We want to build a tracked firefighting robot for city and industrial fire brigades, about 60 a year. Crews will send it in where a roof may fall or the smoke is too thick. It drags hoses in from the fire engine, throws their water through a remote-controlled monitor, and sends back pictures, heat images and gas readings. It sells as a premium product, so reliability comes before price, but 60 a year won't pay for big tooling. Brigade workshops will service it.

The monitor is rated at 80 litres a second at 10 bar, and 10 bar is what the engine gives us at the robot. The hoses are 65 mm, on self-releasing couplings with an M72 x 2 thread and a pull-wire release; the driver must be able to drop them remotely. We need to aim from 10 degrees below level to 80 above, and 80 to each side, with full pressure from 40 degrees up. Its own jet must never tip it over. On a stop command or a power loss it must stand still and shut the water off. It works close to fire, and afterwards it may stand in frost, so it shouldn't hold water.

It must pass a 900 mm doorway, stay under 1.9 m long and 1.3 m high for transport, and weigh less than 650 kg. On site the cameras must see from at least 1.6 m. Give it 100 mm under the hull, 1 m/s while pulling 1,500 N of hose, 1,000 N of kit on deck, three hours of mixed work, and IP65. We're an ordinary special-vehicle builder, with machining, sheet metal, welding, paint and assembly in house, and suppliers for castings, forgings, mouldings, extrusions, springs, heat treatment, plating and electronics.

## Design

**The jet against the weight**

The jet sets this machine. At 10 bar the water leaves at √(2 × 10⁶ / 1,000) = 44.7 m/s, so 80 L/s kicks back with 80 × 44.7 = 3.6 kN, or 360 N a bar. I put the nozzle's elevation axis 680 mm above the ground. A level jet at full pressure then tips the robot backward with 3,600 × 0.68 = 2,450 N m. I estimate 550 kg, with its centre of mass 228 mm ahead of the rear road wheels, which holds 550 × 9.81 × 0.228 = 1,230 N m. Weight alone can't fix that: with a fifth in reserve I would need about 1,400 kg, and the limit is 650.

So I limit the pressure. A bought, water-worked reducing valve sits in each of the two main pipes and holds whatever outlet pressure its pilot current sets. The controller reads nozzle angle, lean and pressure. It allows 3.3 bar fully down, 4 level, 6.2 at 20 degrees and 10 from 32 degrees, where the downward part of the kick helps. It lowers the pressure before it lowers the nozzle. When the pilot current fails, springs shut the valves.

The monitor has to be low for the same reason. Stacking the elevation joint on the slew joint would put the jet at 820 mm or more, and the level pressure would drop to 980 / (360 × 0.82) = 3.3 bar. Instead a cast loop rises from the slew joint, goes over to the right and comes back to the nozzle from the side. The jet's line then crosses both axes, so recoil puts no torque on the gears. They only turn the weight and overcome friction in seals and bearings.

Both joints share one set of pieces: a 60-tooth bronze wheel, a single-start steel worm, and a 5 N m servo. That gives 5 × 60 × 0.42 = 126 N m. An estimated 10 kg of nozzle at 0.25 m needs 25. The worm locks itself, so no brake is needed. The recoil does load the elevation bearings: they stand 41 mm apart and the farther one is 137.5 mm from the jet, so the nearer one sees 3,600 × 137.5 / 41 = 12 kN. The slew joint's see more when the jet points straight up, 170 mm off their axis: 3,600 × 170 / 41 = 15 kN. Water pressure on the 92 mm seal adds up to 6.6 kN along the axis. The bearings' static rating for both together is still to be confirmed.

**Getting the water in**

Two 65 mm hoses would each carry 40 L/s, at 13 m/s in a 62 mm bore. Three bring that to 8.8 m/s, so there are three inlets. Each has a check valve, so a burst hose doesn't empty the others, and a swivelling 40 degree elbow that lets the hose trail. The middle inlet stands 50 mm further back than the others. One small actuator pulls all three release wires.

A rear header, two pipes of 70 mm bore and a front header pass the water round the mast. They are welded stainless and shimmed to the hull walls, because two weldments never match exactly. Castings are worth their patterns only where the water turns: loop, outlet elbow and inlet elbows, in A356. Most of the rest of the monitor is turned and milled aluminium.

**Tracks, hull and drives**

A bought 150 mm rubber track each side, centred 330 mm out, makes 810 mm of width and leaves room between the tracks for a hull 384 mm wide. Rigid wheels would be simpler, but on rubble one or two of them would carry the robot. I use three trailing arms a side and a front rocker that carries the fourth wheel and the idler, so the idler rises at a kerb. Each has a spring on a bought shock absorber. The rear arm is the loaded one: 65 N/mm × 19 mm = 1,235 N at its strut, against 20 N/mm springs elsewhere. Arms and side plates are laser-cut stainless; the bearing seats are bored after welding, parallel to the pivots.

The sprocket moves 11 × 60 = 660 mm a turn, an effective radius of 105 mm. A 1.8 kW motor gives 5.7 N m at 3,000 rpm; through 25:1 at 95% that is 135 N m at 120 rpm, so 1.32 m/s and 1,290 N a track. Two tracks pull 2,570 N. Rolling takes perhaps 640 N with the deck loaded, which leaves about 1,900 N for the hoses. Peak torque is 270 N m; in the 35 mm shaft that is 16 × 270,000 / (π × 35³) = 32 MPa before the keyway's notch. The track's pull also bends the shaft and its nut stretches it; fatigue at the keyway under all three is still to be worked out. Two taper bearings in a flanged steel cartridge take the track's pull, so the gearbox carries torque only. The inner ring of a 30208 is 18 mm wide, 1.75 less than the whole bearing, so the sprocket's spacer is 22 mm long. Cut to the bearing's width, it would let the hub slide in until the nut clamped the shaft's end instead. The nut, 36 mm across flats, presses with 90 kN over the hub's 37 mm mouth. A standard 4 mm washer would see over 4,000 MPa there and dish, so I use one of 12 mm in quenched and tempered 42CrMo4: 6 × 90,000 × 6.5 / (2π × 12.5 × 12² × ln(24 / 12.5)) = 480 MPa, against a yield of 650. Each motor's 10 N m brake holds 2.4 kN at its track, 4.8 kN together, against 3.05 kN of horizontal recoil at 32 degrees. The ground must then give a friction of 3.05 / (5.4 + 1.9) = 0.42, which a smooth wet floor may not, and more when the jet points sideways: it then pushes 195 mm ahead of the centre of mass and turns the robot too. The controller therefore starts with lower pressures, still to be set by tests of the tracks' grip on wet floors with the jet ahead and to the side, and the driver may release the full ones only on kinds of rough ground that have held in the same tests.

The hull is a welded tub of 8 mm S235: laser, brake and weld suit 60 a year, and the plate takes threads. Covers are folded 2 mm steel. Two 48 V, 50 Ah modules lie low and forward, with drives and converters on a tray above them.

**Seeing over things**

A single-stage lift with 740 mm of stroke needs a cylinder case of about 905 mm. Standing at 145 mm with 370 mm of head on top, it comes to 1.42 m and misses the transport height. I use two stages of 370 mm: a self-locking cylinder lifts the middle tube, and ropes over two sheaves lift the top tube twice as far. Its 1,500 N becomes 750 N at the head, against an estimated 300 N of weight. The two inner tubes are square, so the head can't turn with the mast. Pan and tilt are bought worm servos of 10 N m; the two camera housings nearly balance about the tilt axis.

Leads leave the hull through keyed, sealed sockets, except the four antenna leads, which have glands. The head's armoured cable runs off a spring reel under the deck: its route grows from 620 to 1,380 mm, and the reel holds 2 m.

**Putting it together and taking it apart**

The hull is welded and painted first. Then come track drives, rear electrics, hose release and manifold; battery, tray and front lid go in through the nose. Tail cover, track frames, side covers, inlets, monitor, mast, head and deck follow. With nose, deck and reel off, the front lid slides out forward, and tray and battery follow it with the waterway in place. The price of that packing is that a track drive comes out only after battery, tray, mast and manifold.

**Check against the brief**

- Size: met. 810 mm wide for the 900 mm doorway, 1,160 high to the antenna tips against 1,300, about 1,670 long from couplings to tracks against 1,900.
- Mass: 550 kg is an estimate; to be weighed.
- Clearance: met, about 120 mm under the screw heads below the floor, against 100.
- Speed and hose pull: met by calculation as far as the motors go, 1.32 m/s and about 1,900 N against 1 m/s and 1,500 N; rolling drag is to be tested, and so is whether wet floors give the friction of 1,500 / 5,400 = 0.28 that the pull needs.
- Cameras: met, 1,057 + 740 = about 1,800 mm, against 1,600.
- Pictures, heat images and gas readings: a zoom camera, a thermal camera and a gas sensor are fitted; radio range and the gas sensor's response under the covers are to be tested.
- Aiming: met, from -15 to 93 degrees and 90 to each side, against -10 to 80 and 80.
- Tipping: met by calculation at every angle, to be tested on slopes. The cost is a level jet of only 4 bar.
- Full pressure from 40 degrees: met on rough ground as far as tipping goes, since the limiter allows 10 bar from 32 there; missed on smooth wet floors that can't give the friction of 2.76 / (5.4 + 2.3) = 0.36 that 40 degrees needs straight ahead. The grip of rough ground, and how much of the pressure reaches the nozzle, are to be measured. The wet floors stay open: they call for tracks with more grip or a ground anchor, neither of them in the model yet, or for the brigades' word that less pressure will do there, which we don't have.
- 80 L/s: missed from a 10 bar supply. The nozzle's 1,900 mm² passes it with 10 bar right behind it, but water in the 78 mm riser already moves at 16.7 m/s, which is 1.4 bar of velocity head, and every bend and valve on the way loses some pressure. The real flow is to be measured. To pass 80 L/s, the tightest pieces from inlet to nozzle, with the spider that holds its baffle, must widen and the nozzle's gap must open, by sizes still to be worked out from the losses. A wider gap kicks harder at each bar, so the limiter's pressures must then be reset.
- Stop and power loss: to be tested; springs close the brakes, and shut the valves in about 2 s.
- Hoses: the couplings fit; remote release under load is to be tested.
- Frost: missed in part. The waterway's low points all have drip valves, but the spray's head keeps π × 5² × 85 = 6,700 mm³ of water above its closed valve. The controller must open that valve once the pressure has gone, so that the head empties into the loop, and the valve must be of a kind that opens without pressure. Each main valve's belly lies 15 mm below the pipes and would keep water, so its drip valve opens 58 - 8 = 50 mm below the pipe's axis, level with the belly's floor. The loop's stands beside the elevation joint, where the floor is only (143.4 - √(143.4² - 12²)) × cos 40° = 0.4 mm above its lowest; 42 mm farther out it would sit about 8 mm higher. The narrow ways in the main valves' pilots are to be tested in frost.
- Heat: a spray, 35 L/min at 10 bar and less at lower pressure, wets covers and tracks; to be tested.
- Three hours: 4.8 kWh allows a mean of 1.6 kW; to be tested.
- Deck load and IP65: to be tested.
- Sixty a year: the processes suit it. Price: not costed.
- Workshop service and reliability: not shown. A trial must time the removal of a track drive, and if brigade workshops can't manage it, the packing must change; tracks, joints and mast need an endurance run.

Some fittings are flameproof, but the hull isn't a flameproof enclosure, so this robot isn't for explosive atmospheres.

The wider waterway and nozzle gap that 80 L/s needs, and a spray valve that opens without pressure, aren't yet in the model that follows, and no robot is released without them, or before the question of full pressure on wet floors is settled.

design.py (build123d, millimetres) builds the pieces and their assembly, and ends with product, the parts list, where each made piece names the folder of its shop programs. Part 1 of 6:

FILE: design.py
"""Tracked firefighting and reconnaissance robot. x is forward, y to its left, z up."""

from contextlib import contextmanager
from itertools import combinations
from math import acos, asin, atan, atan2, cos, degrees, dist, hypot, pi, radians, sin, sqrt, tan

from build123d import *


RIGHT, LEFT = -1, 1
SIDES = {RIGHT: "right", LEFT: "left"}
PITCH = {3: 0.5, 4: 0.7, 5: 0.8, 6: 1, 8: 1.25, 10: 1.5, 12: 1.75, 16: 2, 24: 3}
CLEAR = {3: 3.4, 4: 4.5, 5: 5.5, 6: 6.6, 8: 9, 10: 11, 12: 13}
SEALING_WASHERS = {4: (4.5, 7, 1), 5: (5.7, 10, 1), 10: (10.7, 16, 1.5)}  # bore, diameter, thickness

# Hull
PLATE = 8
HULL_Y = 192
HULL_IN = HULL_Y - PLATE
REAR_X, FRONT_X = -624, 573  # inner faces of the end plates
FLOOR_Z, TOP_Z, WALL_Z = 125, 370, 526
FLOOR_LINE = [(REAR_X, 190), (-559, FLOOR_Z), (468, FLOOR_Z), (FRONT_X, 230)]
HATCHES = {"front": (-170, 540), "rear": (-564, -420)}
HATCH_Y, LID_LAP, LID_T, GASKET_T, GASKET_SQUEEZE = 158, 22, 8, 2, 0.3
SQUEEZED = GASKET_T - GASKET_SQUEEZE
LID_Z = TOP_Z + SQUEEZED
SERVICE, SERVICE_LAP, SERVICE_T = (150, 116), 18, 6  # the hatch over the board, reached through the nose
WALL_WINDOWS = [(-440, -140), (-110, 5), (200, 400)]
WELL_W, WELL_CORNER, GEARBOX_RAIL, GEARBOX_RAIL_Y = 152, 62, (-545, -115), 135
TOP_SOCKETS = {name: (-210, 36 * k) for k, name in enumerate(("head", "gas", "lift", "nose", "monitor"), -2)}
LID_SOCKETS = {name: (-438, 32 * k + 16) for k, name in enumerate(("beacon", "release", "water", "stop"), -2)}
SOCKET_BACK, PLUG_TOP = 18, 46  # below and above the plate
DECK_HOLE, GROMMET_D = (30, 120), 28  # passes the monitor's plug
TOW_Y, TOW_X, TOW_Z = 155, 600, 315

# Body covers
SKIN, SKIN_R, HUMP_R, BROW_T = 2, 6, 24, 4
BODY_Y, SKIRT_Z, CREASE_Z = 240, 355, 435
TOWER_Y, TOWER_Z = 185, 605  # where the tower's side ends
ROOF_Y, ROOF_Z = 140, 630
SHOULDER_Z, SHOULDER_RISE = 500, 11
SEAM_X, SEAM_RAKE = -446, 0.36  # between red and black, at the crease
DECK_X, DECK_Z, DECK_RAKE, DECK_SKIRT = -149, 535, 0.41, 27
DECK_Y, DECK_SEAM = HULL_Y + SKIN, 0.5
KNEE_X, CHEEK_X = 325, 522  # the deck starts to fall; the flank turns in
NOSE_X, NOSE_Z, NOSE_Y, NOSE_T, HUMP_Y, FLARE_Z = FRONT_X + PLATE, 488, 205, 4, 80, 396
NOSE_FALL = (DECK_Z - NOSE_Z) / (NOSE_X - KNEE_X)
LOUVRES, LOUVRE_X, LOUVRE_PITCH, LOUVRE_W, LOUVRE_RAKE = 14, -30, 28.5, 6, 24
DECK_SCREWS = [(22, 519), (208, 519), (378, 509), (541, 479)]
POST_Z, SIDE_POSTS, TAIL_POSTS = 373, (-250, 20, 427), (-507, -600)
ROOF_SCREWS, TAIL_SCREWS, BROW_SCREWS = (-424, 105), (-534, 105), (60, 612)
BOW_X, BOW_T, BOW_SCREWS = (-544, -412), 5, [(-520, 515), (-436, 515)]
RANGER = (549, 428)
LAMPS = [(y, 450) for y in (-165, -125, 125, 165)]
NOSE_CAMERA_Z, RADAR_Z, NOSE_SCREWS = 492, 420, [(y, 352) for y in (-168, -60, 60, 168)]
HUMP_SCREW, PROBES = (68, 519), [(-112, 386), (112, 386)]
ANTENNA_X, SHELF_Z, SHORT_Y, LONG_Y, SHORT_TOP, LONG_TOP = -608, 558, 100, 46, 972, 1160
STOP_BUTTON, ISOLATOR, CHARGER = (160, 527), (0, 320), (0, 240)
ISOLATOR_BODY, ISOLATOR_FLANGE, ISOLATOR_SCREWS, STUD_Y, STUD_L = (56, 54), 76, [(x, y) for x in (-30, 30) for y in (-30, 30)], 16, 18
BEACON_X, BEACON_SCREWS, BEACON_GLAND = -456, [(0, -64), (0, 64)], -55

# Running gear; a bought rubber track 150 x 60
TRACK_Y, TRACK_W, TRACK_PITCH, BELT_T, LUG_H, HORN_H, CORD, TRACK_GIVE = 330, 150, 60, 16, 14, 14, 5, 0.3
SPROCKET, TEETH, ROOT_R, TIP_R, SPROCKET_T = (-525, 244), 11, 100, 122, 15
WHEEL_D, ROLLER_D = 140, 90
WHEEL_Z = BELT_T + LUG_H + WHEEL_D / 2
PIVOT_Z, ARM_X, ROCKER_X = 228, (-250, 0, 250), 328
ARM_AXLE, ARM_EYE = (-70, WHEEL_Z - PIVOT_Z), (-95, -56)  # from the pivot
ROCKER_AXLE, ROCKER_IDLER, ROCKER_EYE_Z = (72, WHEEL_Z - PIVOT_Z), (192, -3), 47
ROLLER = (-70, 380)
BOSS_W, WEB_T, EAR_T, BARREL_D, HUB_D = 48, 20, 6, 68, 58
FRAME_T, FRAME_GAP = 15, 50
FRAME_Y = TRACK_Y - FRAME_GAP / 2 - FRAME_T  # inner face of the side plate
BEAM_Z, BEAM_H, BEAM_X, BEAM_NOTCH = 287, 42, (-298, 217), (-128, -18)
BLOCKS, BLOCK_EYE = [(-281, -1), (-186, 1), (64, 1), (200, 1)], (34, 35)  # x, and the way its fork points
BLOCK_FACE = 12.5  # under the fork; it clears the rear strut's seat ring and spring at full droop
BLOCK_HOLES = [(x, z) for x in (-7.5, 7.5) for z in (-9.5, 9.5)]
POST_HOLES = [(-14, -6), (14, -6)]
STANDOFFS = [(-206, 208), (44, 208), (200, 232), (289, 192), (-235, 328), (20, 328)]
HUB_PCD, PIVOT_PCD = 46, 57
STRUT_SEAT, STRUT_D, STRUT_BODY, STRUT_ROD, SPRING_D, SPRING_PILOT = 22, 28, 92, 10, 46, (31.5, 3)
STRUT_GLAND, PISTON, ARM_BUFFER, ROCKER_BUFFER = 8, (23, 8), 9, 23
# Each spring's wire, diameter and active coils, and how far it is squeezed as the robot stands: 65, 20 and 20 N/mm. The arms then carry 1450, 420 and 420 N, and can droop by STRUT_DROOP at the strut.
# The track's pull keeps the rocker on its rebound stop, so its spring is only just seated.
SPRINGS, STRUT_DROOP = {"End spring": (7.5, 47, 8, 19), "Middle spring": (5.5, SPRING_D, 7, 13.5), "Rocker spring": (5.5, SPRING_D, 7, 4)}, 10
PIN_SHANK, PIN_JOURNAL, PIN_COLLAR, PIN_FLATS, PIN_MOUTH, BUSH_D, END_WASHER = 25, 30, (46, 6), 41, 1.2, 38, (8.5, 38, 3)
STRUT_TOPS = [(x + way * BLOCK_EYE[0], BEAM_Z + BLOCK_EYE[1]) for x, way in BLOCKS]
END_STRUT, MIDDLE_STRUT = (dist(top, (x + ARM_EYE[0], PIVOT_Z + ARM_EYE[1])) for top, x in zip(STRUT_TOPS[:2], ARM_X))
ROCKER_EYE = (STRUT_TOPS[3][0] - ROCKER_X + sqrt(END_STRUT**2 - (STRUT_TOPS[3][1] - PIVOT_Z - ROCKER_EYE_Z) ** 2), ROCKER_EYE_Z)
FORK_ROOT, FORK_H, PRONG, BLOCK_TAIL = 94, 54, 22, 46  # track tensioner
PRONG_T, PRONG_L, BLOCK_LIP, BLOCK_PLAY = 18, 92, 6, 0.4  # the prongs' milled thickness and length; the block's lips and their side play
FORK_END, BLOCK_SLOT = ROCKER_IDLER[0] + 22, PRONG_T + BLOCK_PLAY
RECOIL, RECOIL_SPRING, RECOIL_SEAT = 10, (16, 32, 40), 28  # the idler's stroke; the die spring's rod, hole and fitted length; its seat behind the idler's axis
TENSION_FLANGE, TENSION_HEXAGON, TENSION_THREAD = (34, 3), (18, 8), 40

# Track drives
GEARBOX_W, GEARBOX_NOSE, GEARBOX_RATIO, MOTOR_W, MOTOR_L, MOTOR_PCD, MOTOR_SPIGOT = 102, 105, 25, 100, 250, 115, 95
GEARBOX_HALF, GEARBOX_PILOT = 75, 4
CARTRIDGE_PCD, SEAL_PCD, CARTRIDGE_L, TAPER_W, TAPER_SEATS = 128, 92, 96, 19.75, (12, 72)
CONE_W = 18  # the taper bearing's inner ring, which is narrower than the whole bearing
SHAFT_D, SHAFT_KEYS = 35, [(-60, 70), (140, 45)]  # keys 10 x 8: middle and length, from the hull's side
HUB_SEAT, HUB_L, COLLAR_W, SHIM = 112, 56, 16, 0.5
HUB_WASHER = (25, 48, 12)  # thick enough to carry the nut's 90 kN over the hub's mouth
SPACER_D, SPACER_L, SPACER_SEAL = 50, HUB_SEAT - TAPER_SEATS[1] - CONE_W, 13

# Battery and electronics
BATTERY_X, BATTERY_SIZE, BATTERY_PLAY, HOLD_T, RAIL_T = 170, (230, 300, 150), 6, 8, 15  # one of two modules, and the room round both
MODULES = [(s * BATTERY_SIZE[0] / 2, 0) for s in SIDES]
PACK_HALF, MAT_T, FOAM, FOAM_SQUEEZE, LINER = BATTERY_SIZE[0], 2, (120, 200, 10), 3, (280, 12, 8)
BATTERY_Z = FLOOR_Z + PLATE
RAIL_X, RAIL_HOLES, HOLD_Z = 250, (-76, 76), MAT_T + BATTERY_SIZE[2] + FOAM[2] - FOAM_SQUEEZE
HOLD_POSTS, HOLD_POST_L = [(s * RAIL_X, y) for s in SIDES for y in RAIL_HOLES], HOLD_Z - RAIL_T
MOUNTS, MOUNT_H, TRAY_T = [(x, s * y) for x, y in ((-195, 72), (192, 130)) for s in SIDES], 8, 5  # the rear ones are reached between the main pipes
TRAY_Z = BATTERY_Z + HOLD_Z + HOLD_T + MOUNT_H + TRAY_T
# name: length, width, height, places on the tray; each has a foot with one screw at each end
UNITS = {"Servo drive": (140, 90, 42, [(-85, -100), (-85, 100)]), "Contactor": (56, 50, 50, [(-140, 22)]), "Main fuse": (56, 30, 30, [(-140, -25)]),
         "Breaker block": (60, 44, 30, [(-10, 0)]), "Converter 24 V": (100, 70, 32, [(85, -112)]), "Converter 12 V": (100, 70, 32, [(85, 112)])}
BOARD_X, BOARD_SIZE, BOARD_T, BOARD_LIFT = 125, (140, 100), 1.6, 8
BOARD_HOLES = [(x, y) for x in (-65, 65) for y in (-45, 45)]
PLUGS = {"gas": (-60, -36), "lift": (-60, -24), "battery": (-60, -12), "water": (-60, 0), "contactor": (-60, 12), "nose": (-60, 30), "right drive": (-42, -42), "head": (-20, -42), "beacon": (2, -42), "right radio": (24, -42),
         "24 V": (48, -42), "left drive": (-45, 42), "monitor": (-23, 42), "stop": (-2, 42), "release": (13, 42), "left radio": (30, 42), "12 V": (50, 42)}  # on the board
SENSOR_HUB, REEL, REEL_D, REEL_W = (432, 0), (-60, -46), 140, 76  # the reel holds four turns of 365; its route takes 620 with the mast down and 1380 with it up
RADIO_SIZE, RADIO_Y, COAX_GLANDS = (100, 56, 30), 120, [(-467, y) for y in (-62, -22, 22, 62)]
RADIO_X, GAS_UNIT, GAS_SIZE = -492, (420, -118), (120, 80, 60)

# Waterway
WATER_Z, HEADER, HEADER_WALL, HEADER_R = 460, (120, 100), 8, 12
HEADER_X, PIPE_Y, PIPE_D, PIPE_WALL = -540, 125, 76, 3
HEADER_SCREWS = [(x, z) for x in (-71, 71) for z in (-35, 35)]
HEADER_SHIM, DRIP_Z, PRESSURE_PORT = 2, 425, (20, 470)
INLET_Y, INLET_BORE, STUB_L, STUB_EXTRA, SOCKET_L = 132, 62, 104, 50, 110
INLET_BEND, INLET_R, INLET_ROLL, INLET_D = 40, 100, 42, 86
TAIL_SEAT, TAIL_MOUTH, TAIL_D, TAIL_SEAL = 48, 98, (76, 78), 57.5  # the inlets' swivels
SOCKET_COLLAR, SOCKET_END = (50, 76), 92
STUB_PILOT, STUB_GAP, SOCKET_RELIEF = (69.5, 3), 1, (22, 26)  # the stub's plain end, the gap at its shoulder, and the relief behind the socket's thread
RING_SEAT, HALF_RING, UNION_THREAD = 73, (70.4, 86, 5), 90  # the half rings' seat, their bore, diameter and thickness, and their nut's thread
RING_FACE = RING_SEAT + HALF_RING[2]
RISER_Z, BASE_D, BASE_PCD, BORE = 556, 146, 126, 78
NECK_L, VALVE_L = 64, 16
FLAP_SEAT, FLAP_D, FLAP_PORT, FLAP_BAR, FLAP_HINGE, FLAP_PLATE_T, FLAP_SWING = 10, 59.4, 55, 7, 7, 3, 78  # the inlets' check valves
FLAP_BAR_SCREWS, FLAP_SCREWS = [(0, s * 14) for s in SIDES], [(s * 19, 0) for s in SIDES]
MAIN_L, MAIN_D, MAIN_BORE, MAIN_SLEEVE, MAIN_SEAT, MAIN_LIFT, MAIN_PILOT = 180, 112, 65, (72, 56), 104, 18, 65  # the valve in each main pipe
RELEASE_Y, RELEASE_Z, RELEASE_STROKE, YOKE_X, YOKE_T = (-40, 0, 40), 402, 20, -618, 6
PULLER_X, PULLER_Z, PULLER_SIZE = -523, 392, (78, 56, 27)

# Monitor: both joints share their pieces; z runs along a joint from its closed side
SLEW_X, SLEW_Z = 103, 664
HOUSING_D, HOUSING_H, HOUSING_HALF, FLANGE_H, FLANGE_PCD, SPIGOT_TAIL = 154, 70, 68, 18, 139, 12
MODULE, WHEEL_TEETH, WHEEL_W, WORM_D, WORM_L, BACKLASH = 2, 60, 20, 24, 44, 0.15
WORM_Y, WORM_Z, WORM_PCD, WORM_LEAD = (MODULE * WHEEL_TEETH + WORM_D) / 2, 35, 41, pi * MODULE
LEAD_ANGLE = degrees(atan(MODULE / WORM_D))
WORM_SHIM = 1
WHEEL_COLLAR, WHEEL_KEYWAY = 104.6, 52.7  # the collars bear on the bearings' inner rings, and the keyway cuts right through them
LOOP_D, LOOP_WALL, LOOP_RISE_R, LOOP_FALL_R, LOOP_END_R, LOOP_LEAN = 100, 9, 130, 152, 112, 40
ELBOW_R, ELBOW_D, NOZZLE_NECK = 70, 102, 17
PAD_Y, PAD_Z = -150, 184  # the cooling spray's pad, from the loop's foot
SPRAY_RIM, SPRAY_JETS, SPRAY_SEAT, COIL_L = 68, 74, 80, 58
TIES, TIE_W, TIE_T = {"Valve conduit tie": [(0, 18, 90)], "Camera conduit tie": [(1, 82, 100), (2, 73, 115)]}, 4.8, 1.2  # bend of the loop, angle along it, and the way to the conduit
VALVE_CONDUIT, CAMERA_CONDUIT, MOTOR_LEAD, NOZZLE_TIE = 13, 17, 6, (150, 60)
ELEVATION_X = SLEW_X + (LOOP_FALL_R + LOOP_END_R) * sin(radians(LOOP_LEAN))
ELEVATION_Z = SLEW_Z + HOUSING_H + FLANGE_H + LOOP_RISE_R - (LOOP_FALL_R + LOOP_END_R) * cos(radians(LOOP_LEAN))
ELEVATION, LOWEST = 93, -15
ADAPTER_L, CAN_SEAT, CAN_L, MOTOR_SCREW_PCD = 26, 12, 162, 53
CAN_SCREWS, CAN_SCREW_Z, CAN_SEAL = (45, 225), 4.5, 10.7
BOX_SIZE, BOX_OFFSET, BOX_WALL, BOX_FLAT = (92, 52, 70), (-14, 12), 5, 74
BRACKET_S, BRACKET_T, ACTUATOR = 165, 18, (38, 86)
NOZZLE_CAMERA, CAMERA_RISE = (12, -172), 14  # its conduit passes outside the handwheel as the nozzle falls
LUG_S, LUG_T, SLEEVE_RANGE = 335, 6, (-4, 26)  # from a fog of 120 degrees to a straight jet
SPIDER_S, SPIDER_T, LIP_S = 100, 12, 349
NOTCH_Z, NOTCH_W, NOTCH_WAY, BAFFLE_FLUTES = (110, 124), 12, 45, (6, 46, 12)

# Mast and head
MAST_X, MAST_STROKE = -305, 370  # each of two stages
FOOT_T, FOOT_PCD = 12, 118
FIXED_TUBE, MIDDLE_TUBE, TUBE_WALL = (70, 145, 700), (90, 165, 730), 3  # width, bottom, top
MAST_D, MAST_WALL, MAST_Z = 140, 2.5, (187, 785)
GUIDE_H, GUIDE_PLAY, SHEAVE_Y, SHEAVE_Z, SHEAVE_R, SHEAVE_PIN = 20, 0.3, 40, 757, 16, 7.98
MAST_FLANGE_D, MAST_FLANGE_T, MAST_PCD, PAN_PCD, HEAD_PCD = 182, 10, 163, 100, 56
PAN_Z, FLOOR_SEAT, HEAD_TOP, HEAD_D, CONDUIT_Z = MAST_Z[1] + MAST_FLANGE_T, 876, 1124, 128, 832
PAN_BORE, PAN_FOOT, PAN_PILOT, PAN_GAP, PAN_SEAL = 126, 112, 3, 0.5, (121.5, 3.6)  # the seal's groove: diameter and width
PAN_SEAL_Z, PAN_BASE_H = FLOOR_SEAT - 4.8, FLOOR_SEAT + 3 - PAN_Z
DUCT, DUCT_D, DUCT_WALL, DUCT_RUN, DUCT_R, DUCT_RISE, DUCT_LEAN, STAY_X = (-215, -86, 513), 22, 1.5, 113, 55, 49, 18, (-228, -260)  # leads the conduit from its reel
HEAD_SEAL_BORE, HEAD_LEAD_IN, HEAD_GROOVE = 120.6, (3, 20), (3.5, 7)  # the lead-in's length and angle; the O-ring's groove, from the tube's mouth
HEAD_THREAD = (HEAD_GROOVE[1], HEAD_GROOVE[1] + 9)
TILT_Z, PAN, TILT = 1057, -7, 11
TILT_BOSS, TILT_PCD, CAMERA_Y, CAMERA_D, CAMERA_Z, CAP_T, BEZEL_PCD = (30, 72), 44, 128, 102, (-120, 107), 12, 80
WINDOW_SEAT = CAP_T - 7.6  # a 6 mm pane on an O-ring of 2 mm cord
TILT_SEAT, TILT_SEAL, TILT_SCREW_SEAT = 57, 65, 66  # from the head's axis
CAP_SPIGOT, CAP_SCREWS, CAP_SCREW_Z, CAP_SEAL = 13, (30, 150), 4, 9.2
CAP_MOUTH, CAP_LEAD_IN = (98, 6.5), 1.2  # the camera tube's mouth: diameter and depth
WIPER_WAY, WIPER_BLADE, WIPER_SWEEP, WIPER_MOTOR = 300, ((-20, 13), (-52, 34)), 62, (14, 45)
SHADE_T, SHADE_WRAP, SHADE_Z, VISOR, LOBE_WRAP, LOBE_Z = 1.5, 136, (-136, 84), 64, 164, (26, 40)

X, Y, Z = Vector(1, 0, 0), Vector(0, 1, 0), Vector(0, 0, 1)
CUT = Mode.SUBTRACT


# Features that the pieces are built from

def polar(r, angle, centre=(0, 0)):
    return (centre[0] + r * cos(radians(angle)), centre[1] + r * sin(radians(angle)))


def circle_of(count, pcd, start=0, centre=(0, 0)):
    return [polar(pcd / 2, start + 360 * k / count, centre) for k in range(count)]


def shifted(points, by):
    return [(x + by[0], y + by[1]) for x, y in points]


def mirrored(points):
    """A symmetric outline from its half on +x."""
    return points + [(-p[0], *p[1:]) for p in reversed(points)]


def facing(origin, way, x_dir=None):
    """A plane at origin whose z points along way."""
    way = Vector(way)
    return Plane(Vector(origin), x_dir=x_dir or (X if abs(way.X) < 0.9 else Y), z_dir=way)


def outline(points):
    """A face through (x, y) corners; a third number rounds the corner, or chamfers it if negative."""
    corners = [Vector(p[0], p[1]) for p in points]
    cuts = []
    for k, (p, here) in enumerate(zip(points, corners)):
        back, on = (corners[k - 1] - here).normalized(), (corners[(k + 1) % len(points)] - here).normalized()
        size, half = (p[2] if len(p) > 2 else 0), acos(max(-1, min(1, back.dot(on)))) / 2
        reach = size / tan(half) if size > 0 else -size
        cuts.append((here + back * reach, here + (back + on).normalized() * (size / sin(half) - size) if size > 0 else None, here + on * reach))
    edges = []
    for (a, middle, b), after in zip(cuts, cuts[1:] + cuts[:1]):
        if (a - b).length > 1e-6:
            edges.append(Edge.make_line(a, b) if middle is None else Edge.make_three_point_arc(a, middle, b))
        if (b - after[0]).length > 1e-6:
            edges.append(Edge.make_line(b, after[0]))
    return Face(Wire(edges))


def rectangle(x0, x1, y0, y1, r=0):
    return outline([(x0, y0, r), (x1, y0, r), (x1, y1, r), (x0, y1, r)])


def square(width, r=0):
    return rectangle(-width / 2, width / 2, -width / 2, width / 2, r)


def disc(d, centre=(0, 0)):
    return Face(Wire.make_circle(d / 2, Plane((*centre, 0))))


def slot(a, b, width):
    with BuildSketch(mode=Mode.PRIVATE) as sketch:
        SlotCenterPoint(((a[0] + b[0]) / 2, (a[1] + b[1]) / 2), b, width)
    return sketch.face()


def slab(faces, z0, z1, mode=Mode.ADD, on=Plane.XY):
    """Extrudes one face or several from z0 to z1 of a plane."""
    faces = faces if isinstance(faces, list) else [faces]
    add([Solid.extrude(face.moved(on.offset(z0).location), on.z_dir * (z1 - z0)) for face in faces], mode=mode)


def rod(d, z0, z1, centre=(0, 0), mode=Mode.ADD, on=Plane.XY):
    slab(disc(d, centre), z0, z1, mode, on)


def turned(profile, mode=Mode.ADD, on=Plane.XY):
    """Revolves (diameter, z) corners about z; a third number rounds or chamfers as in outline."""
    section = outline([(p[0] / 2, *p[1:]) for p in profile]).moved(Plane.XZ.location)
    add(Solid.revolve(section, 360, Axis.Z).moved(on.location), mode=mode)


def holes(points, d, z0, z1, on=Plane.XY):
    slab([disc(d, p) for p in points], z0, z1, CUT, on)


def tapped(points, d, z, depth, on=Plane.XY):
    """Blind threads from the face at z, downward (upward if depth is negative), drilled two pitches deeper."""
    holes(points, d, z, z - depth, on)
    holes(points, round(d - PITCH[d], 1), z, z - depth - 2 * PITCH[d] * depth / abs(depth), on)


def spanner_hole(d, depth, on):
    """A drilled hole for a hook spanner, into a plane that looks out."""
    turned([(0, 1), (d, 1), (d, -depth), (0, -depth - 0.3 * d)], CUT, on)


def hexagon(flats, sides=6, start=0):
    return outline(circle_of(sides, flats / cos(pi / sides), start))


def bearing_seats(centre, stock=0):
    """Two seats for 6204 bearings in a boss, with a rib between them."""
    half, frame, d, lead = BOSS_W / 2, Plane((*centre, 0)), 47 - 2 * stock, 0.5 + stock
    turned([(0, -half), (48, -half), (d, lead - half), (d, 14 - half), (41, 14 - half), (41, half - 14), (d, half - 14), (d, half - lead), (48, half), (0, half)], CUT, frame)


def box_tube(width, bottom, top):
    slab(square(width, 2 * TUBE_WALL), bottom, top)
    slab(square(width - 2 * TUBE_WALL, TUBE_WALL), bottom, top, CUT)


def spoke(d, angle, z):
    """A plane on a round face, looking out."""
    return facing((*polar(d / 2, angle), z), (*polar(1, angle), 0), Z)


def rib(start, end, d0, d1, width, pitch, on=Plane.XY):
    """Grooves between cooling fins."""
    count = int((end - start) / pitch)
    slab_faces = [(Face(Wire.make_circle(d1 / 2 + 1), [Wire.make_circle(d0 / 2)]), start + k * pitch) for k in range(count)]
    add([Solid.extrude(face.moved(on.offset(z).location), on.z_dir * width) for face, z in slab_faces], mode=CUT)


def folded(facets, t, radius, outward, relief=6, wide=None):
    """Folded sheet. Each facet lists its corners on the skin that faces outward; facets that share two corners are joined by a bend there. wide: facet, and the larger radius of its bend."""
    facets = [[Vector(p) for p in facet] for facet in facets]
    faces = [Face(Wire.make_polygon(facet)) for facet in facets]
    normals, bends = {0: faces[0].normal_at() * (1 if faces[0].normal_at().dot(Vector(outward)) > 0 else -1)}, []
    for i, j in sorted(combinations(range(len(facets)), 2), key=lambda pair: pair[1]):
        shared = [p for p in facets[i] if any((p - q).length < 1e-6 for q in facets[j])]
        if len(shared) == 2:
            a, b = shared
            along, into = (b - a).normalized(), []
            for k in (i, j):
                way = faces[k].normal_at().cross(along)
                into.append(way if faces[k].is_inside((a + b) / 2 + way) else -way)
            normals[j] = -along.cross(into[1]) * along.cross(into[0]).dot(normals[i])
            angle, convex = pi - acos(into[0].dot(into[1])), into[1].dot(normals[i]) < 0
            bends.append((i, j, a, b, along, into, angle, (wide or {}).get(j, radius) + t if convex else -radius))
    for i, j, a, b, along, into, angle, r in bends:
        for k, way in zip((i, j), into):
            p, q, back = a - along * relief, b + along * relief, way * abs(r) * tan(angle / 2)
            faces[k] = max(faces[k].cut(Face(Wire.make_polygon([p - way * 0.01, q - way * 0.01, q + back, p + back]))).faces(), key=lambda f: f.area)
    solids = [Solid.extrude(face, normals[k] * -t) for k, face in enumerate(faces)]
    for i, j, a, b, along, into, angle, r in bends:
        setback = abs(r) * tan(angle / 2)
        spans = [[s for v in faces[k].vertices() if abs((Vector(v) - a).dot(way) - setback) < 1e-4 and -relief - 1e-4 < (s := (Vector(v) - a).dot(along)) < (b - a).length + relief + 1e-4] for k, way in zip((i, j), into)]
        p, q = (a + into[0] * setback + along * s for s in (max(map(min, spans)), min(map(max, spans))))
        hinge = Axis(p - normals[i] * r, normals[i].cross(normals[j]))
        solids.append(Solid.revolve(Face(Wire.make_polygon([p, q, q - normals[i] * t, p - normals[i] * t])), degrees(angle), hinge))
    add(solids[0].fuse(*solids[1:], tol=1e-4))


def bent_pipe(start, heading, bends, d, bore=0):
    """A run of bends (toward, radius, angle), one solid each, with the plane of its far end."""
    here, heading, solids = Vector(start), Vector(heading), []
    for toward, radius, angle in bends:
        toward = Vector(toward).normalized()
        axis = Axis(here + toward * radius, heading.cross(toward))
        mouth = Plane(here, x_dir=-toward, z_dir=heading)
        solids.append(Solid.revolve(Face(Wire.make_circle(d / 2, mouth), [Wire.make_circle(bore / 2, mouth)] if bore else []), angle, axis))
        here = axis.position + (heading * sin(radians(angle)) - toward * cos(radians(angle))) * radius
        heading = heading * cos(radians(angle)) + toward * sin(radians(angle))
    return solids, facing(here, heading)


def toward(p, q, by):
    return Vector(p) + (Vector(q) - Vector(p)).normalized() * by


def flank_y(z):
    """Half the body's width on its leaning side."""
    return BODY_Y - (z - CREASE_Z) * (BODY_Y - TOWER_Y) / (TOWER_Z - CREASE_Z)


def seam_x(z):
    return SEAM_X - (z - CREASE_Z) * SEAM_RAKE


def brow_x(z):
    """The tower's raked front."""
    return DECK_X - (z - DECK_Z) * DECK_RAKE


def wing_z(x):
    return DECK_Z - (x - KNEE_X) * NOSE_FALL


def lid_screws(hatch):
    x0, x1 = HATCHES[hatch]
    x0, x1, y, count = x0 - LID_LAP / 2, x1 + LID_LAP / 2, HATCH_Y + LID_LAP / 2, round((x1 - x0) / 180)
    return [(x0 + (x1 - x0) * k / count, s * y) for k in range(count + 1) for s in SIDES] + [(x0, 0), (x1, 0)]


def unit_screws(length, centre):
    return shifted([(-length / 2 - 7, 0), (length / 2 + 7, 0)], centre)


SERVICE_AT = (BATTERY_X + BOARD_X, 0)
SERVICE_SCREWS = [(x * (SERVICE[0] + SERVICE_LAP) / 2, y * (SERVICE[1] + SERVICE_LAP) / 2) for x in (-1, 0, 1) for y in SIDES]
FRONT_UNIT_SCREWS, REEL_SCREWS = unit_screws(GAS_SIZE[0], GAS_UNIT) + circle_of(2, RADIO_SIZE[0] + 14, 90, SENSOR_HUB), unit_screws(REEL_D, REEL)
BLOCK_SCREWS = [p for x, _ in BLOCKS for p in shifted(BLOCK_HOLES, (x, BEAM_Z))] + shifted(POST_HOLES, (ROLLER[0], BEAM_Z))
NOSE_UNIT_SCREWS = {"camera": circle_of(2, 82, 0, (0, NOSE_CAMERA_Z)), "radar": circle_of(2, 96, 0, (0, RADAR_Z))}
FLANGE_SCREWS = circle_of(8, FLANGE_PCD, 22.5)[1:-1]  # none on +x, where the loop turns
BOX_SCREWS, BOX_SCREW_Z = [(-14, 0), (14, 0)], 20
LUG_SCREWS = [polar(60, a) for a in (-16, 16)]
PULLER_SCREWS = circle_of(2, PULLER_SIZE[1] + 14, 90)
LID_CORNERS = [(x * (BOX_SIZE[0] / 2 - 6), y * (BOX_SIZE[1] / 2 - 6)) for x in SIDES for y in SIDES]
BOX_TOP_GLANDS, BOX_END_GLANDS, BOX_LID_GLAND = [(x, 42) for x in (-22, 0, 22)], [(0, 24), (0, 50)], (14, -6)
LIFT_PORT_Z, CONDUIT_WAY, UNION_L = 156, 200, 68
TOP_GUIDE_SCREWS = (-20, 20, 160, 200)


# Hull: a sealed, welded tub whose side walls rise to carry manifold and covers

def make_hull_side():
    with BuildPart() as part:
        top = DECK_Z - WALL_Z
        slab(outline(FLOOR_LINE + [(FRONT_X, wing_z(FRONT_X) - top), (KNEE_X, WALL_Z), (REAR_X, WALL_Z)]), -PLATE / 2, PLATE / 2)
        slab([rectangle(x0, x1, TOP_Z + 18, TOP_Z + 112, 15) for x0, x1 in WALL_WINDOWS], -PLATE, PLATE, CUT)
        holes([(x, TOP_Z + 7) for x in (-470, 110, 500)], 13, -PLATE, PLATE)  # drains
        holes([SPROCKET], 100.4, -PLATE, PLATE)
        holes(circle_of(6, CARTRIDGE_PCD, 0, SPROCKET), CLEAR[10], -PLATE, PLATE)
        holes([p for x in (HEADER_X, SLEW_X) for p in shifted(HEADER_SCREWS, (x, WATER_Z))], CLEAR[8], -PLATE, PLATE)
        holes([(x, DRIP_Z) for x in (HEADER_X, SLEW_X)], 26, -PLATE, PLATE)
        holes([(x, DUCT[2]) for x in STAY_X], CLEAR[6], -PLATE, PLATE)
        holes(DECK_SCREWS, 5, -PLATE, PLATE)
        holes(BOW_SCREWS, 6, -PLATE, PLATE)
        holes([RANGER], 16, -PLATE, PLATE)
    return part.part


def make_hull_floor():
    with BuildPart() as part:
        folded([[(a[0], -HULL_IN, a[1]), (b[0], -HULL_IN, b[1]), (b[0], HULL_IN, b[1]), (a[0], HULL_IN, a[1])] for a, b in (FLOOR_LINE[1:3], FLOOR_LINE[:2], FLOOR_LINE[2:])], PLATE, 12, -Z)
        holes(circle_of(4, FOOT_PCD, 45, (MAST_X, 0)), CLEAR[8], FLOOR_Z, FLOOR_Z + PLATE)
        holes([(MAST_X, 0)], 22, FLOOR_Z, FLOOR_Z + PLATE)
        holes([(MAST_X - WELL_CORNER, -WELL_CORNER)], 11, FLOOR_Z, FLOOR_Z + PLATE)  # drains the well
    return part.part


def make_top_frame():
    with BuildPart() as part:
        slab(rectangle(REAR_X, FRONT_X, -HULL_IN, HULL_IN), -PLATE, 0)
        slab([rectangle(x0, x1, -HATCH_Y, HATCH_Y, 15) for x0, x1 in HATCHES.values()], -PLATE, 0, CUT)
        slab(square(WELL_W + 0.4, 2 * TUBE_WALL), -PLATE, 0, CUT, Plane((MAST_X, 0, 0)))
        holes([p for hatch in HATCHES for p in lid_screws(hatch)], 6, -PLATE, 0)
        holes(TOP_SOCKETS.values(), 20, -PLATE, 0)
    return part.part


def make_front_plate():
    with BuildPart() as part:
        slab(rectangle(-HULL_Y, HULL_Y, FLOOR_LINE[-1][1] - 2, TOP_Z), 0, PLATE)
        holes(NOSE_SCREWS, 6, 0, PLATE)
    return part.part


def make_rear_plate():
    with BuildPart() as part:
        inside = BODY_Y - SKIN - 0.5
        slab(outline(mirrored([(HULL_Y, FLOOR_LINE[0][1] - 2), (HULL_Y, SKIRT_Z), (inside, SKIRT_Z), (inside, CREASE_Z - 1), (flank_y(545) - 3, 545), (ROOF_Y - 2, 565)])), -PLATE, 0)
        holes([(y, WATER_Z) for y in (-INLET_Y, 0, INLET_Y)], 82, -PLATE, 0)
        holes([STOP_BUTTON, CHARGER], 20, -PLATE, 0)
        holes([ISOLATOR], ISOLATOR_BODY[0] + 1, -PLATE, 0)
        holes(shifted(ISOLATOR_SCREWS, ISOLATOR), 5, -PLATE, 0)
        holes([(y, RELEASE_Z) for y in RELEASE_Y], 6, -PLATE, 0)
    return part.part


def make_isolator_gasket():
    with BuildPart() as part:
        slab(square(ISOLATOR_FLANGE, 6), 0, GASKET_T)
        holes([(0, 0)], ISOLATOR_BODY[0] + 1, 0, GASKET_T)
        holes(ISOLATOR_SCREWS, CLEAR[5], 0, GASKET_T)
    return part.part


def make_mast_well():
    """Square, so that the lift's lead rises in a corner beside the mast"""
    with BuildPart() as part:
        box_tube(WELL_W, 0, TOP_Z - FLOOR_Z - PLATE + 6)
    return part.part


def make_gearbox_rail():
    """The gearbox slides back on it, and waits half a millimetre under its place for the cartridge's pilot"""
    with BuildPart() as part:
        (back, front), height = GEARBOX_RAIL, SPROCKET[1] - GEARBOX_HALF - BATTERY_Z - 0.5
        slab(outline([(back, 0), (front, 0), (front, height, -5), (back, height, 3)]), -PLATE / 2, PLATE / 2)
    return part.part


def make_standoff():
    with BuildPart() as part:
        length = FRAME_Y - HULL_Y
        turned([(0, 0), (36, 0), (36, length, -1), (0, length)])
        tapped([(0, 0)], 12, length, 26)
    return part.part


def make_cover_post():
    with BuildPart() as part:
        length = BODY_Y - SKIN - HULL_Y
        turned([(0, 0), (14, 0), (14, length, -0.5), (0, length)])
        tapped([(0, 0)], 5, length, 12)
    return part.part


def make_tow_lug():
    with BuildPart() as part:
        slab(outline([(NOSE_X - TOW_X, -22), (21, -22, 20), (21, 22, 20), (NOSE_X - TOW_X, 22)]), -7.5, 7.5)
        holes([(0, 0)], 13, -7.5, 7.5)
    return part.part


def make_antenna_shelf():
    with BuildPart() as part:
        slab(outline([(REAR_X - ANTENNA_X, -125), (20, -125, 8), (20, 125, 8), (REAR_X - ANTENNA_X, 125)]), -PLATE, 0)
        holes([(0, s * y) for s in SIDES for y in (SHORT_Y, LONG_Y)], 16, -PLATE, 0)
    return part.part


def lid_face(hatch):
    x0, x1 = HATCHES[hatch]
    return rectangle(x0 - LID_LAP, x1 + LID_LAP, -HATCH_Y - LID_LAP, HATCH_Y + LID_LAP, 12)


def service_face(lap):
    x, y = SERVICE[0] / 2 + lap, SERVICE[1] / 2 + lap
    return rectangle(-x, x, -y, y, 10)


def make_front_lid():
    with BuildPart() as part:
        slab(lid_face("front"), 0, LID_T)
        holes(lid_screws("front"), CLEAR[6], 0, LID_T)
        holes(FRONT_UNIT_SCREWS + REEL_SCREWS, 4, 0, LID_T)
        slab(service_face(0), 0, LID_T, CUT, Plane((*SERVICE_AT, 0)))
        holes(shifted(SERVICE_SCREWS, SERVICE_AT), 6, 0, LID_T)
    return part.part


def make_service_lid():
    with BuildPart() as part:
        slab(service_face(SERVICE_LAP), 0, SERVICE_T)
        holes(SERVICE_SCREWS, CLEAR[6], 0, SERVICE_T)
    return part.part


def make_service_gasket():
    with BuildPart() as part:
        slab(service_face(SERVICE_LAP), 0, GASKET_T)
        slab(service_face(0), 0, GASKET_T, CUT)
        holes(SERVICE_SCREWS, CLEAR[6], 0, GASKET_T)
    return part.part


def make_rear_lid():
    with BuildPart() as part:
        slab(lid_face("rear"), 0, LID_T)
        holes(lid_screws("rear"), CLEAR[6], 0, LID_T)
        holes([p for s in SIDES for p in unit_screws(RADIO_SIZE[0], (RADIO_X, s * RADIO_Y))], 4, 0, LID_T)
        holes(shifted(PULLER_SCREWS, (PULLER_X, 0)), 4, 0, LID_T)
        holes(COAX_GLANDS, 16, 0, LID_T)
        holes(LID_SOCKETS.values(), 20, 0, LID_T)
    return part.part


def make_lid_gasket(hatch):
    with BuildPart() as part:
        slab(lid_face(hatch), 0, GASKET_T)
        slab(rectangle(*HATCHES[hatch], -HATCH_Y, HATCH_Y, 15), 0, GASKET_T, CUT)
        holes(lid_screws(hatch), CLEAR[6], 0, GASKET_T)
    return part.part


def make_battery_rail():
    with BuildPart() as part:
        slab(rectangle(PACK_HALF + BATTERY_PLAY - RAIL_X, 15, -150, 150, 3), 0, RAIL_T)
        holes([(0, y) for y in RAIL_HOLES], 8, 0, RAIL_T)
    return part.part


def make_battery_stop():
    with BuildPart() as part:
        slab(rectangle(-150, 150, -10, 10, 3), 0, RAIL_T)
    return part.part


def make_battery_mat():
    with BuildPart() as part:
        slab(rectangle(-PACK_HALF, PACK_HALF, -BATTERY_SIZE[1] / 2, BATTERY_SIZE[1] / 2, 8), 0, MAT_T)
    return part.part


def make_battery_pad():
    """Firm foam, squeezed 20 to 40% as the module's height varies by 1 mm; it presses the module on its mat with about five times its weight."""
    with BuildPart() as part:
        length, width, t = FOAM
        slab(rectangle(-length / 2, length / 2, -width / 2, width / 2, 8), 0, t)
    return part.part


def make_battery_liner():
    """Firm foam on each rail and stop: it takes up 2 mm of error in modules and welds, and keeps the cases off the steel."""
    with BuildPart() as part:
        length, height, t = LINER
        slab(rectangle(-length / 2, length / 2, -height / 2, height / 2), 0, t)
    return part.part


def make_battery_post(drilled=True):
    """Screwed into its rail by a bar through the cross hole, once the track drives have passed."""
    with BuildPart() as part:
        turned([(0, -12), (8, -12, -1), (8, -2.5), (6.4, -2.5), (6.4, 0), (18, 0, -0.5), (18, HOLD_POST_L, -0.5), (0, HOLD_POST_L)])
        if drilled:
            tapped([(0, 0)], 8, HOLD_POST_L, 16)
            holes([(0, HOLD_POST_L - 34)], 5, -9, 9, Plane.YZ)
    return part.part


def make_battery_hold():
    """Flat, so that it passes out under the front header; the notch at its rear clears the cables."""
    with BuildPart() as part:
        end, side, ear, notch = RAIL_X + 13, BATTERY_SIZE[1] / 2, RAIL_HOLES[1] + 13, RAIL_HOLES[1] - 13
        half = [(-PACK_HALF, notch, 6), (-end, notch, 4), (-end, ear, 4), (-PACK_HALF, ear, 6), (-PACK_HALF, side, 10), (PACK_HALF, side, 10), (end, ear, 10)]
        slab(outline(half + [(x, -y, r) for x, y, r in reversed(half)]), 0, HOLD_T)
        holes(HOLD_POSTS, CLEAR[8], 0, HOLD_T)
        holes(MOUNTS, 6, 0, HOLD_T)
    return part.part


def make_tray():
    with BuildPart() as part:
        slab(rectangle(-210, 205, -150, 150, 10), -TRAY_T, 0)
        holes(MOUNTS, CLEAR[6], -TRAY_T, 0)
        holes([p for length, _, _, spots in UNITS.values() for spot in spots for p in unit_screws(length, spot)], 4, -TRAY_T, 0)
        holes(shifted(BOARD_HOLES, (BOARD_X, 0)), 3, -TRAY_T, 0)
    return part.part


def make_controller_board():
    with BuildPart() as part:
        slab(rectangle(-BOARD_SIZE[0] / 2, BOARD_SIZE[0] / 2, -BOARD_SIZE[1] / 2, BOARD_SIZE[1] / 2), 0, BOARD_T)
        holes(BOARD_HOLES, 3.2, 0, BOARD_T)
    return part.part


# Covers; each is drawn where it stands on the robot

def flank_plane(side):
    lean = Vector(0, side * (TOWER_Y - BODY_Y), TOWER_Z - CREASE_Z).normalized()
    return Plane((0, side * BODY_Y, CREASE_Z), x_dir=X, z_dir=X.cross(lean))


BROW = Plane((DECK_X, 0, DECK_Z), x_dir=Y, z_dir=(1, 0, DECK_RAKE))
BROW_HOLES = [(s * BROW_SCREWS[0], (BROW_SCREWS[1] - DECK_Z) * hypot(1, DECK_RAKE)) for s in SIDES]


def brow(y, z):
    """A point on the tower's front edge, which lies behind the deck's panel."""
    return Vector(brow_x(z) - SKIN * hypot(1, DECK_RAKE), y, z)


def make_side_cover(side):
    """Skirt, louvred flank, shoulder and half of the tower, folded from one blank."""
    with BuildPart() as part:
        def lean(x, z):
            return Vector(x, flank_y(z), z)

        end, inner, turn_in = NOSE_X - 0.5, DECK_Y + 1.2, (BODY_Y - NOSE_Y) / (NOSE_X - CHEEK_X)
        knee, chin = lean(KNEE_X, SHOULDER_Z), lean(CHEEK_X + 9, 454)
        ridge = Vector(KNEE_X, inner, SHOULDER_Z + SHOULDER_RISE)
        fall = (chin - knee).cross(ridge - knee)

        def falling(x, y):
            return Vector(x, y, knee.Z - (fall.X * (x - knee.X) + fall.Y * (y - knee.Y)) / fall.Z)

        def cheek(x, z):
            return Vector(x, BODY_Y - (x - CHEEK_X) * turn_in, z)

        foot, eave, roof, middle = brow(flank_y(SHOULDER_Z), SHOULDER_Z), brow(TOWER_Y, TOWER_Z), brow(ROOF_Y, ROOF_Z), brow(0.5, ROOF_Z)
        crease = [lean(seam_x(CREASE_Z), CREASE_Z), lean(CHEEK_X - 8, CREASE_Z)]
        shoulder = [lean(foot.X + 2.5, SHOULDER_Z), toward(knee, lean(0, SHOULDER_Z), 2)]
        slope = [toward(knee, chin, 2), toward(chin, knee, 1)]
        eaves, ridges = [lean(seam_x(TOWER_Z), TOWER_Z), eave], [Vector(seam_x(ROOF_Z), ROOF_Y, ROOF_Z), roof]
        corner = [cheek(CHEEK_X, FLARE_Z + 2), cheek(CHEEK_X, CREASE_Z - 7)]
        facets = [
            [*crease, lean(CHEEK_X - 1, CREASE_Z + 2), chin, slope[1], slope[0], knee, shoulder[1], shoulder[0], foot, *eaves[::-1]],
            [(seam_x(SKIRT_Z), BODY_Y, SKIRT_Z), (end, BODY_Y, SKIRT_Z), (end, BODY_Y, FLARE_Z), (CHEEK_X, BODY_Y, FLARE_Z), *corner, (CHEEK_X, BODY_Y, CREASE_Z - 1), *crease[::-1]],
            [*eaves, *ridges[::-1]],
            [*ridges, middle, (seam_x(ROOF_Z), 0.5, ROOF_Z)],
            [*shoulder, (KNEE_X - 1, inner, ridge.Z), (brow(0, ridge.Z).X + 1.5, inner, ridge.Z)],
            [*slope, falling(end, NOSE_Y), falling(end, inner), falling(KNEE_X + 1, inner)],
            [corner[0], cheek(end, FLARE_Z + 2), cheek(end, falling(end, NOSE_Y).Z - 2.5), cheek(chin.X + 3.5, chin.Z - 3.5), cheek(CHEEK_X + 3, CREASE_Z), corner[1]]]
        folded([[(p[0], side * p[1], p[2]) for p in map(tuple, facet)] for facet in facets], SKIN, SKIN_R, Y * side, relief=2.5)
        slab([slot((LOUVRE_X + k * LOUVRE_PITCH + LOUVRE_RAKE, 13), (LOUVRE_X + k * LOUVRE_PITCH, 55), LOUVRE_W) for k in range(LOUVRES)], -3, 3, CUT, flank_plane(side))
        holes([(x, POST_Z) for x in SIDE_POSTS], CLEAR[5], -side * (BODY_Y - 3), -side * (BODY_Y + 1), Plane.XZ)
        spot = cheek(RANGER[0], RANGER[1])
        holes([(0, 0)], 22, -3, 1, facing((spot.X, side * spot.Y, spot.Z), (turn_in, side, 0)))
        holes([(MAST_X, 0)], MAST_D + 10, ROOF_Z - 3, ROOF_Z)
        reach, width = {RIGHT: (95, 26), LEFT: (78, 22)}[side]  # the right notch lets the head's conduit and the beacon's cable down
        slab(slot(*(polar(side * r, 31, (MAST_X, 0)) for r in (58, reach)), width), ROOF_Z - 3, ROOF_Z, CUT)
        holes([(ROOF_SCREWS[0], side * ROOF_SCREWS[1]), (BEACON_X, side * BEACON_SCREWS[1][1])], CLEAR[5], ROOF_Z - 3, ROOF_Z)
    return part.part


def make_brow_frame():
    """Welded into the tower's front edge; the deck's panel lies on it."""
    with BuildPart() as part:
        rim = [(0.5, ROOF_Z - SKIN, 0), (ROOF_Y - 0.6, ROOF_Z - SKIN, 9), (TOWER_Y - 1.8, TOWER_Z - 1.3, 9), (flank_y(SHOULDER_Z - 2) - 2.2, SHOULDER_Z - 2, 0), (HULL_Y + 1, SHOULDER_Z - 2, 0),
               (HULL_Y + 1, DECK_Z - 4, 3), (TOWER_Y - 2, DECK_Z - 2, 3), (TOWER_Y - 23, TOWER_Z - 20, 10), (ROOF_Y - 8, ROOF_Z - 28, 10), (0.5, ROOF_Z - 28, 0)]
        slab(outline([(y, BROW.to_local_coords(brow(y, z)).Y, r) for y, z, r in rim]), -BROW_T / 2, BROW_T / 2)
        holes(BROW_HOLES[1:], 4, -BROW_T, BROW_T)
    return part.part

def make_nose_gusset():
    with BuildPart() as part:
        slab(outline([(CHEEK_X + 4, BODY_Y - SKIN), (NOSE_X - 0.5, BODY_Y - SKIN), (NOSE_X - 0.5, NOSE_Y - 2), (CHEEK_X + 4, BODY_Y - SKIN - 4)]), -BROW_T / 2, BROW_T / 2)
    return part.part


def make_tail_cover():
    with BuildPart() as part:
        end = REAR_X - PLATE
        low, eave, roof = Vector(end, flank_y(548), 548), Vector(-562, TOWER_Y, TOWER_Z), Vector(-548, ROOF_Y, ROOF_Z)
        normal = (eave - low).cross(roof - low)
        tail = Vector(end, ROOF_Y, low.Z - normal.Y * (ROOF_Y - low.Y) / normal.Z)
        seam = [Vector(seam_x(z) - 1, y, z) for y, z in ((BODY_Y, SKIRT_Z), (BODY_Y, CREASE_Z), (TOWER_Y, TOWER_Z), (ROOF_Y, ROOF_Z))]
        hinge, crown = [low, toward(eave, low, 4)], [Vector(roof.X, s * (ROOF_Y - 3), ROOF_Z) for s in SIDES]
        half = [[roof, seam[3], seam[2], eave],
                [eave, seam[2], seam[1], (end, BODY_Y, CREASE_Z), *hinge],
                [(end, BODY_Y, CREASE_Z), seam[1], seam[0], (end, BODY_Y, SKIRT_Z)],
                [*hinge, toward(roof, low, 4), toward(tail, low, 0.6)]]
        top = [crown[1], roof, seam[3], (seam[3].X, -ROOF_Y, ROOF_Z), (roof.X, -ROOF_Y, ROOF_Z), crown[0]]
        back = [*crown, (end, ROOF_Y - 1, tail.Z), (end, 1 - ROOF_Y, tail.Z)]
        folded([top, back, *[[(p[0], s * p[1], p[2]) for p in map(tuple, facet)] for s in SIDES for facet in half]], SKIN, SKIN_R, Z)
        rake = (ROOF_Z - tail.Z) / (roof.X - end)
        on_back = facing((ANTENNA_X, 0, tail.Z + (ANTENNA_X - end) * rake), (-rake, 0, 1), (1, 0, rake))
        slab([slot((-5.5, s * y), (4, s * y), 25) for s in SIDES for y in (SHORT_Y, LONG_Y)], -3, 1, CUT, on_back)
        holes([(x, POST_Z) for x in TAIL_POSTS], CLEAR[5], -BODY_Y - 1, BODY_Y + 1, Plane.XZ)
        holes([(TAIL_SCREWS[0], s * TAIL_SCREWS[1]) for s in SIDES], CLEAR[5], ROOF_Z - 3, ROOF_Z)
    return part.part


def make_tower_bow():
    """Carries the roof and the beacon"""
    with BuildPart() as part:
        y, top = HULL_Y + BOW_T, ROOF_Z - SKIN
        line = [((-128, top), (128, top))] + [pair for s in SIDES for pair in (((s * 128, top), (s * y, 548)), ((s * y, 548), (s * y, 505)))]
        folded([[(BOW_X[0], *a), (BOW_X[0], *b), (BOW_X[1], *b), (BOW_X[1], *a)] for a, b in line], BOW_T, 4, Z)
        holes(BOW_SCREWS, CLEAR[6], -y - 1, y + 1, Plane.XZ)
        holes([(x, s * y) for s in SIDES for x, y in (ROOF_SCREWS, TAIL_SCREWS)] + shifted(BEACON_SCREWS, (BEACON_X, 0)), 5, top - BOW_T, top)
    return part.part


def make_deck(side):
    """One half, which comes off sideways from under the monitor. Its inner edge rests on the riser's ledge and the hump's lap."""
    with BuildPart() as part:
        edge, fold = [(DECK_X + 14, DECK_Y), (KNEE_X, DECK_Y)], (DECK_X, DECK_Y - 2)
        top = [(DECK_X, DECK_SEAM), fold, (DECK_X + 7, DECK_Y - 2), (DECK_X + 7, DECK_Y), *edge, (KNEE_X, DECK_SEAM)]
        front = [(DECK_SEAM, DECK_Z), (fold[1], DECK_Z), (TOWER_Y - 11, TOWER_Z - 8), (ROOF_Y - 4, ROOF_Z - 11), (DECK_SEAM, ROOF_Z - 11)]
        facets = [[(x, y, DECK_Z) for x, y in top], [(brow_x(z), y, z) for y, z in front], [(x, y, DECK_Z) for x, y in edge] + [(x, y, DECK_Z - DECK_SKIRT) for x, y in reversed(edge)]]
        folded([[(x, side * y, z) for x, y, z in facet] for facet in facets], SKIN, SKIN_R, Z, relief=2.5)
        holes([(SLEW_X, 0)], BASE_D + 3, DECK_Z - 3, DECK_Z)
        if side == LEFT:
            holes([DECK_HOLE], GROMMET_D, DECK_Z - 3, DECK_Z)  # for the monitor's cable
        holes(DECK_SCREWS[:2], CLEAR[5], -DECK_Y - 1, DECK_Y + 1, Plane.XZ)
        holes(BROW_HOLES, CLEAR[4], -3, 1, BROW)
    return part.part


def make_hump():
    with BuildPart() as part:
        x0, x1, drop = KNEE_X + 0.4, NOSE_X - 0.5, DECK_Z - NOSE_Z + 6
        ridges = {s: [(x, s * HUMP_Y, DECK_Z) for x in (x0, x1)] for s in SIDES}
        flanks = [ridges[s] + [(x1, s * (HUMP_Y + drop), DECK_Z - drop), (x0, s * (HUMP_Y + 14), DECK_Z - 14)] for s in SIDES]
        folded([ridges[RIGHT] + ridges[LEFT][::-1], *flanks], SKIN, HUMP_R, Z, relief=2.5)
    return part.part


def make_deck_lap():
    """Welded under the hump's rear edge"""
    with BuildPart() as part:
        slab(rectangle(KNEE_X - 18, KNEE_X + 30, -66, 66, 4), -BROW_T, 0)
    return part.part


def make_wing(side):
    """The deck's falling front beside the hump."""
    with BuildPart() as part:
        x0, x1 = KNEE_X + 0.4, NOSE_X - 0.5
        inner = [(x, side * (HUMP_Y + DECK_Z - wing_z(x) + 2), wing_z(x)) for x in (x1, x0)]
        edge = [(x, side * DECK_Y, wing_z(x)) for x in (x0, x1)]
        folded([edge + inner, edge + [(x, y, z - DECK_SKIRT) for x, y, z in reversed(edge)]], SKIN, SKIN_R, Z)
        slab(rectangle(KNEE_X - 10, KNEE_X + 0.05, 490, 540), -side * (HULL_Y - 10), -side * (DECK_Y + 1), CUT, Plane.XZ)
        holes(DECK_SCREWS[2:], CLEAR[5], -DECK_Y - 1, DECK_Y + 1, Plane.XZ)
    return part.part


def make_nose_tab():
    """Welded under the hump's front edge"""
    with BuildPart() as part:
        (y, z), top = HUMP_SCREW, DECK_Z - SKIN
        slab(outline([(y - 12, z - 11, 3), (y + 11, z - 11, 3), (y + 11, top - 4), (y, top), (y - 12, top)]), -BROW_T, 0)
        holes([HUMP_SCREW], 5, -BROW_T, 0)
    return part.part


def make_nose_plate():
    with BuildPart() as part:
        slab(outline(mirrored([(HULL_Y, 340, 3), (BODY_Y, SKIRT_Z, 3), (BODY_Y, FLARE_Z, 3), (NOSE_Y, FLARE_Z + 8, 3), (NOSE_Y, 457, 3), (DECK_Y, 462), (DECK_Y, NOSE_Z, 8),
                               (HUMP_Y + DECK_Z - NOSE_Z, NOSE_Z, 8), (HUMP_Y, DECK_Z, HUMP_R + SKIN)])), 0, NOSE_T)
        holes(NOSE_SCREWS, CLEAR[6], 0, NOSE_T)
        holes(LAMPS, 20, 0, NOSE_T)
        holes(mirrored([HUMP_SCREW]), CLEAR[5], 0, NOSE_T)
        holes(PROBES, 8, 0, NOSE_T)
        holes([(0, NOSE_CAMERA_Z)], 64.6, 0, NOSE_T)
        slab(rectangle(-38.3, 38.3, RADAR_Z - 24.3, RADAR_Z + 24.3, 3), 0, NOSE_T, CUT)
        holes(sum(NOSE_UNIT_SCREWS.values(), []), CLEAR[4], 0, NOSE_T)
    return part.part


# Track drives: z runs outward from the hull's side

def make_cartridge():
    with BuildPart() as part:
        turned([(68, -PLATE - GEARBOX_PILOT, -0.5), (100, -PLATE - GEARBOX_PILOT, -1.5), (100, 0), (144, 0), (144, 2), (152, 2), (152, 14, -1), (104, 14, 2), (104, CARTRIDGE_L, -1),
                (79.96, CARTRIDGE_L, -1), (79.96, TAPER_SEATS[0]), (68, TAPER_SEATS[0])])
        holes(circle_of(6, CARTRIDGE_PCD), CLEAR[10], 0, 14)
        tapped(circle_of(6, SEAL_PCD), 6, CARTRIDGE_L, 13)
    return part.part


def make_seal_cover():
    with BuildPart() as part:
        pilot = TAPER_SEATS[1] + TAPER_W - CARTRIDGE_L - SHIM
        turned([(68, pilot), (79.95, pilot, -0.5), (79.95, 0), (104, 0, -0.5), (104, 14, -1), (68, 14, -1), (68, 6), (SPACER_D + 4, 6), (SPACER_D + 4, 1), (68, 1)])
        holes(circle_of(6, SEAL_PCD), CLEAR[6], 0, 14)
    return part.part


def make_bearing_shim():
    """Its thickness is chosen to set the taper bearings' play."""
    with BuildPart() as part:
        turned([(80.4, 0), (104, 0), (104, SHIM), (80.4, SHIM)])
        holes(circle_of(6, SEAL_PCD), CLEAR[6], 0, SHIM)
    return part.part


def make_drive_shaft():
    with BuildPart() as part:
        inner, a, b, end = -PLATE - GEARBOX_W - COLLAR_W - 2, TAPER_SEATS[0] + TAPER_W, TAPER_SEATS[1], HUB_SEAT + HUB_L - 1
        turned([(0, inner), (SHAFT_D - 0.06, inner, -1), (SHAFT_D - 0.06, -PLATE), (40.02, -PLATE, -1), (40.02, a), (49, a, -0.5), (49, b, -0.5), (40.02, b), (40.02, HUB_SEAT - 2, -0.7), (SHAFT_D - 0.06, HUB_SEAT - 2, 1.5),
                (SHAFT_D - 0.06, end, -1), (21, end), (21, end + 4), (24, end + 4), (24, end + 32 + HUB_WASHER[2], -1.5), (0, end + 32 + HUB_WASHER[2])])
        slab([slot((0, z - length / 2 + 5), (0, z + length / 2 - 5), 10) for z, length in SHAFT_KEYS], SHAFT_D / 2 - 5, 20, CUT, Plane.YZ)
    return part.part


def make_hub_spacer():
    """The lip seal runs on it, and an O-ring seals its bore. Its nose clears the bearing's cage"""
    with BuildPart() as part:
        bore, a, b = 40.1, SPACER_SEAL - 1.2, SPACER_SEAL + 1.2
        turned([(bore, 0, -0.5), (48, 0), (48, 5), (SPACER_D, 6), (SPACER_D, SPACER_L, -0.5), (bore, SPACER_L, -0.5), (bore, b), (42.9, b), (42.9, a), (bore, a)])
    return part.part


def make_sprocket_hub():
    with BuildPart() as part:
        face = TRACK_Y + SPROCKET_T / 2 - HULL_Y - HUB_SEAT
        turned([(SHAFT_D, 0, -1), (60, 0, -1), (60, face), (96, face), (96, face + 5, -1), (52, face + 5, 3), (52, HUB_L, -2), (SHAFT_D, HUB_L, -1)])
        slab(rectangle(0, SHAFT_D / 2 + 3.3, -5, 5), 0, HUB_L, CUT)
    return part.part
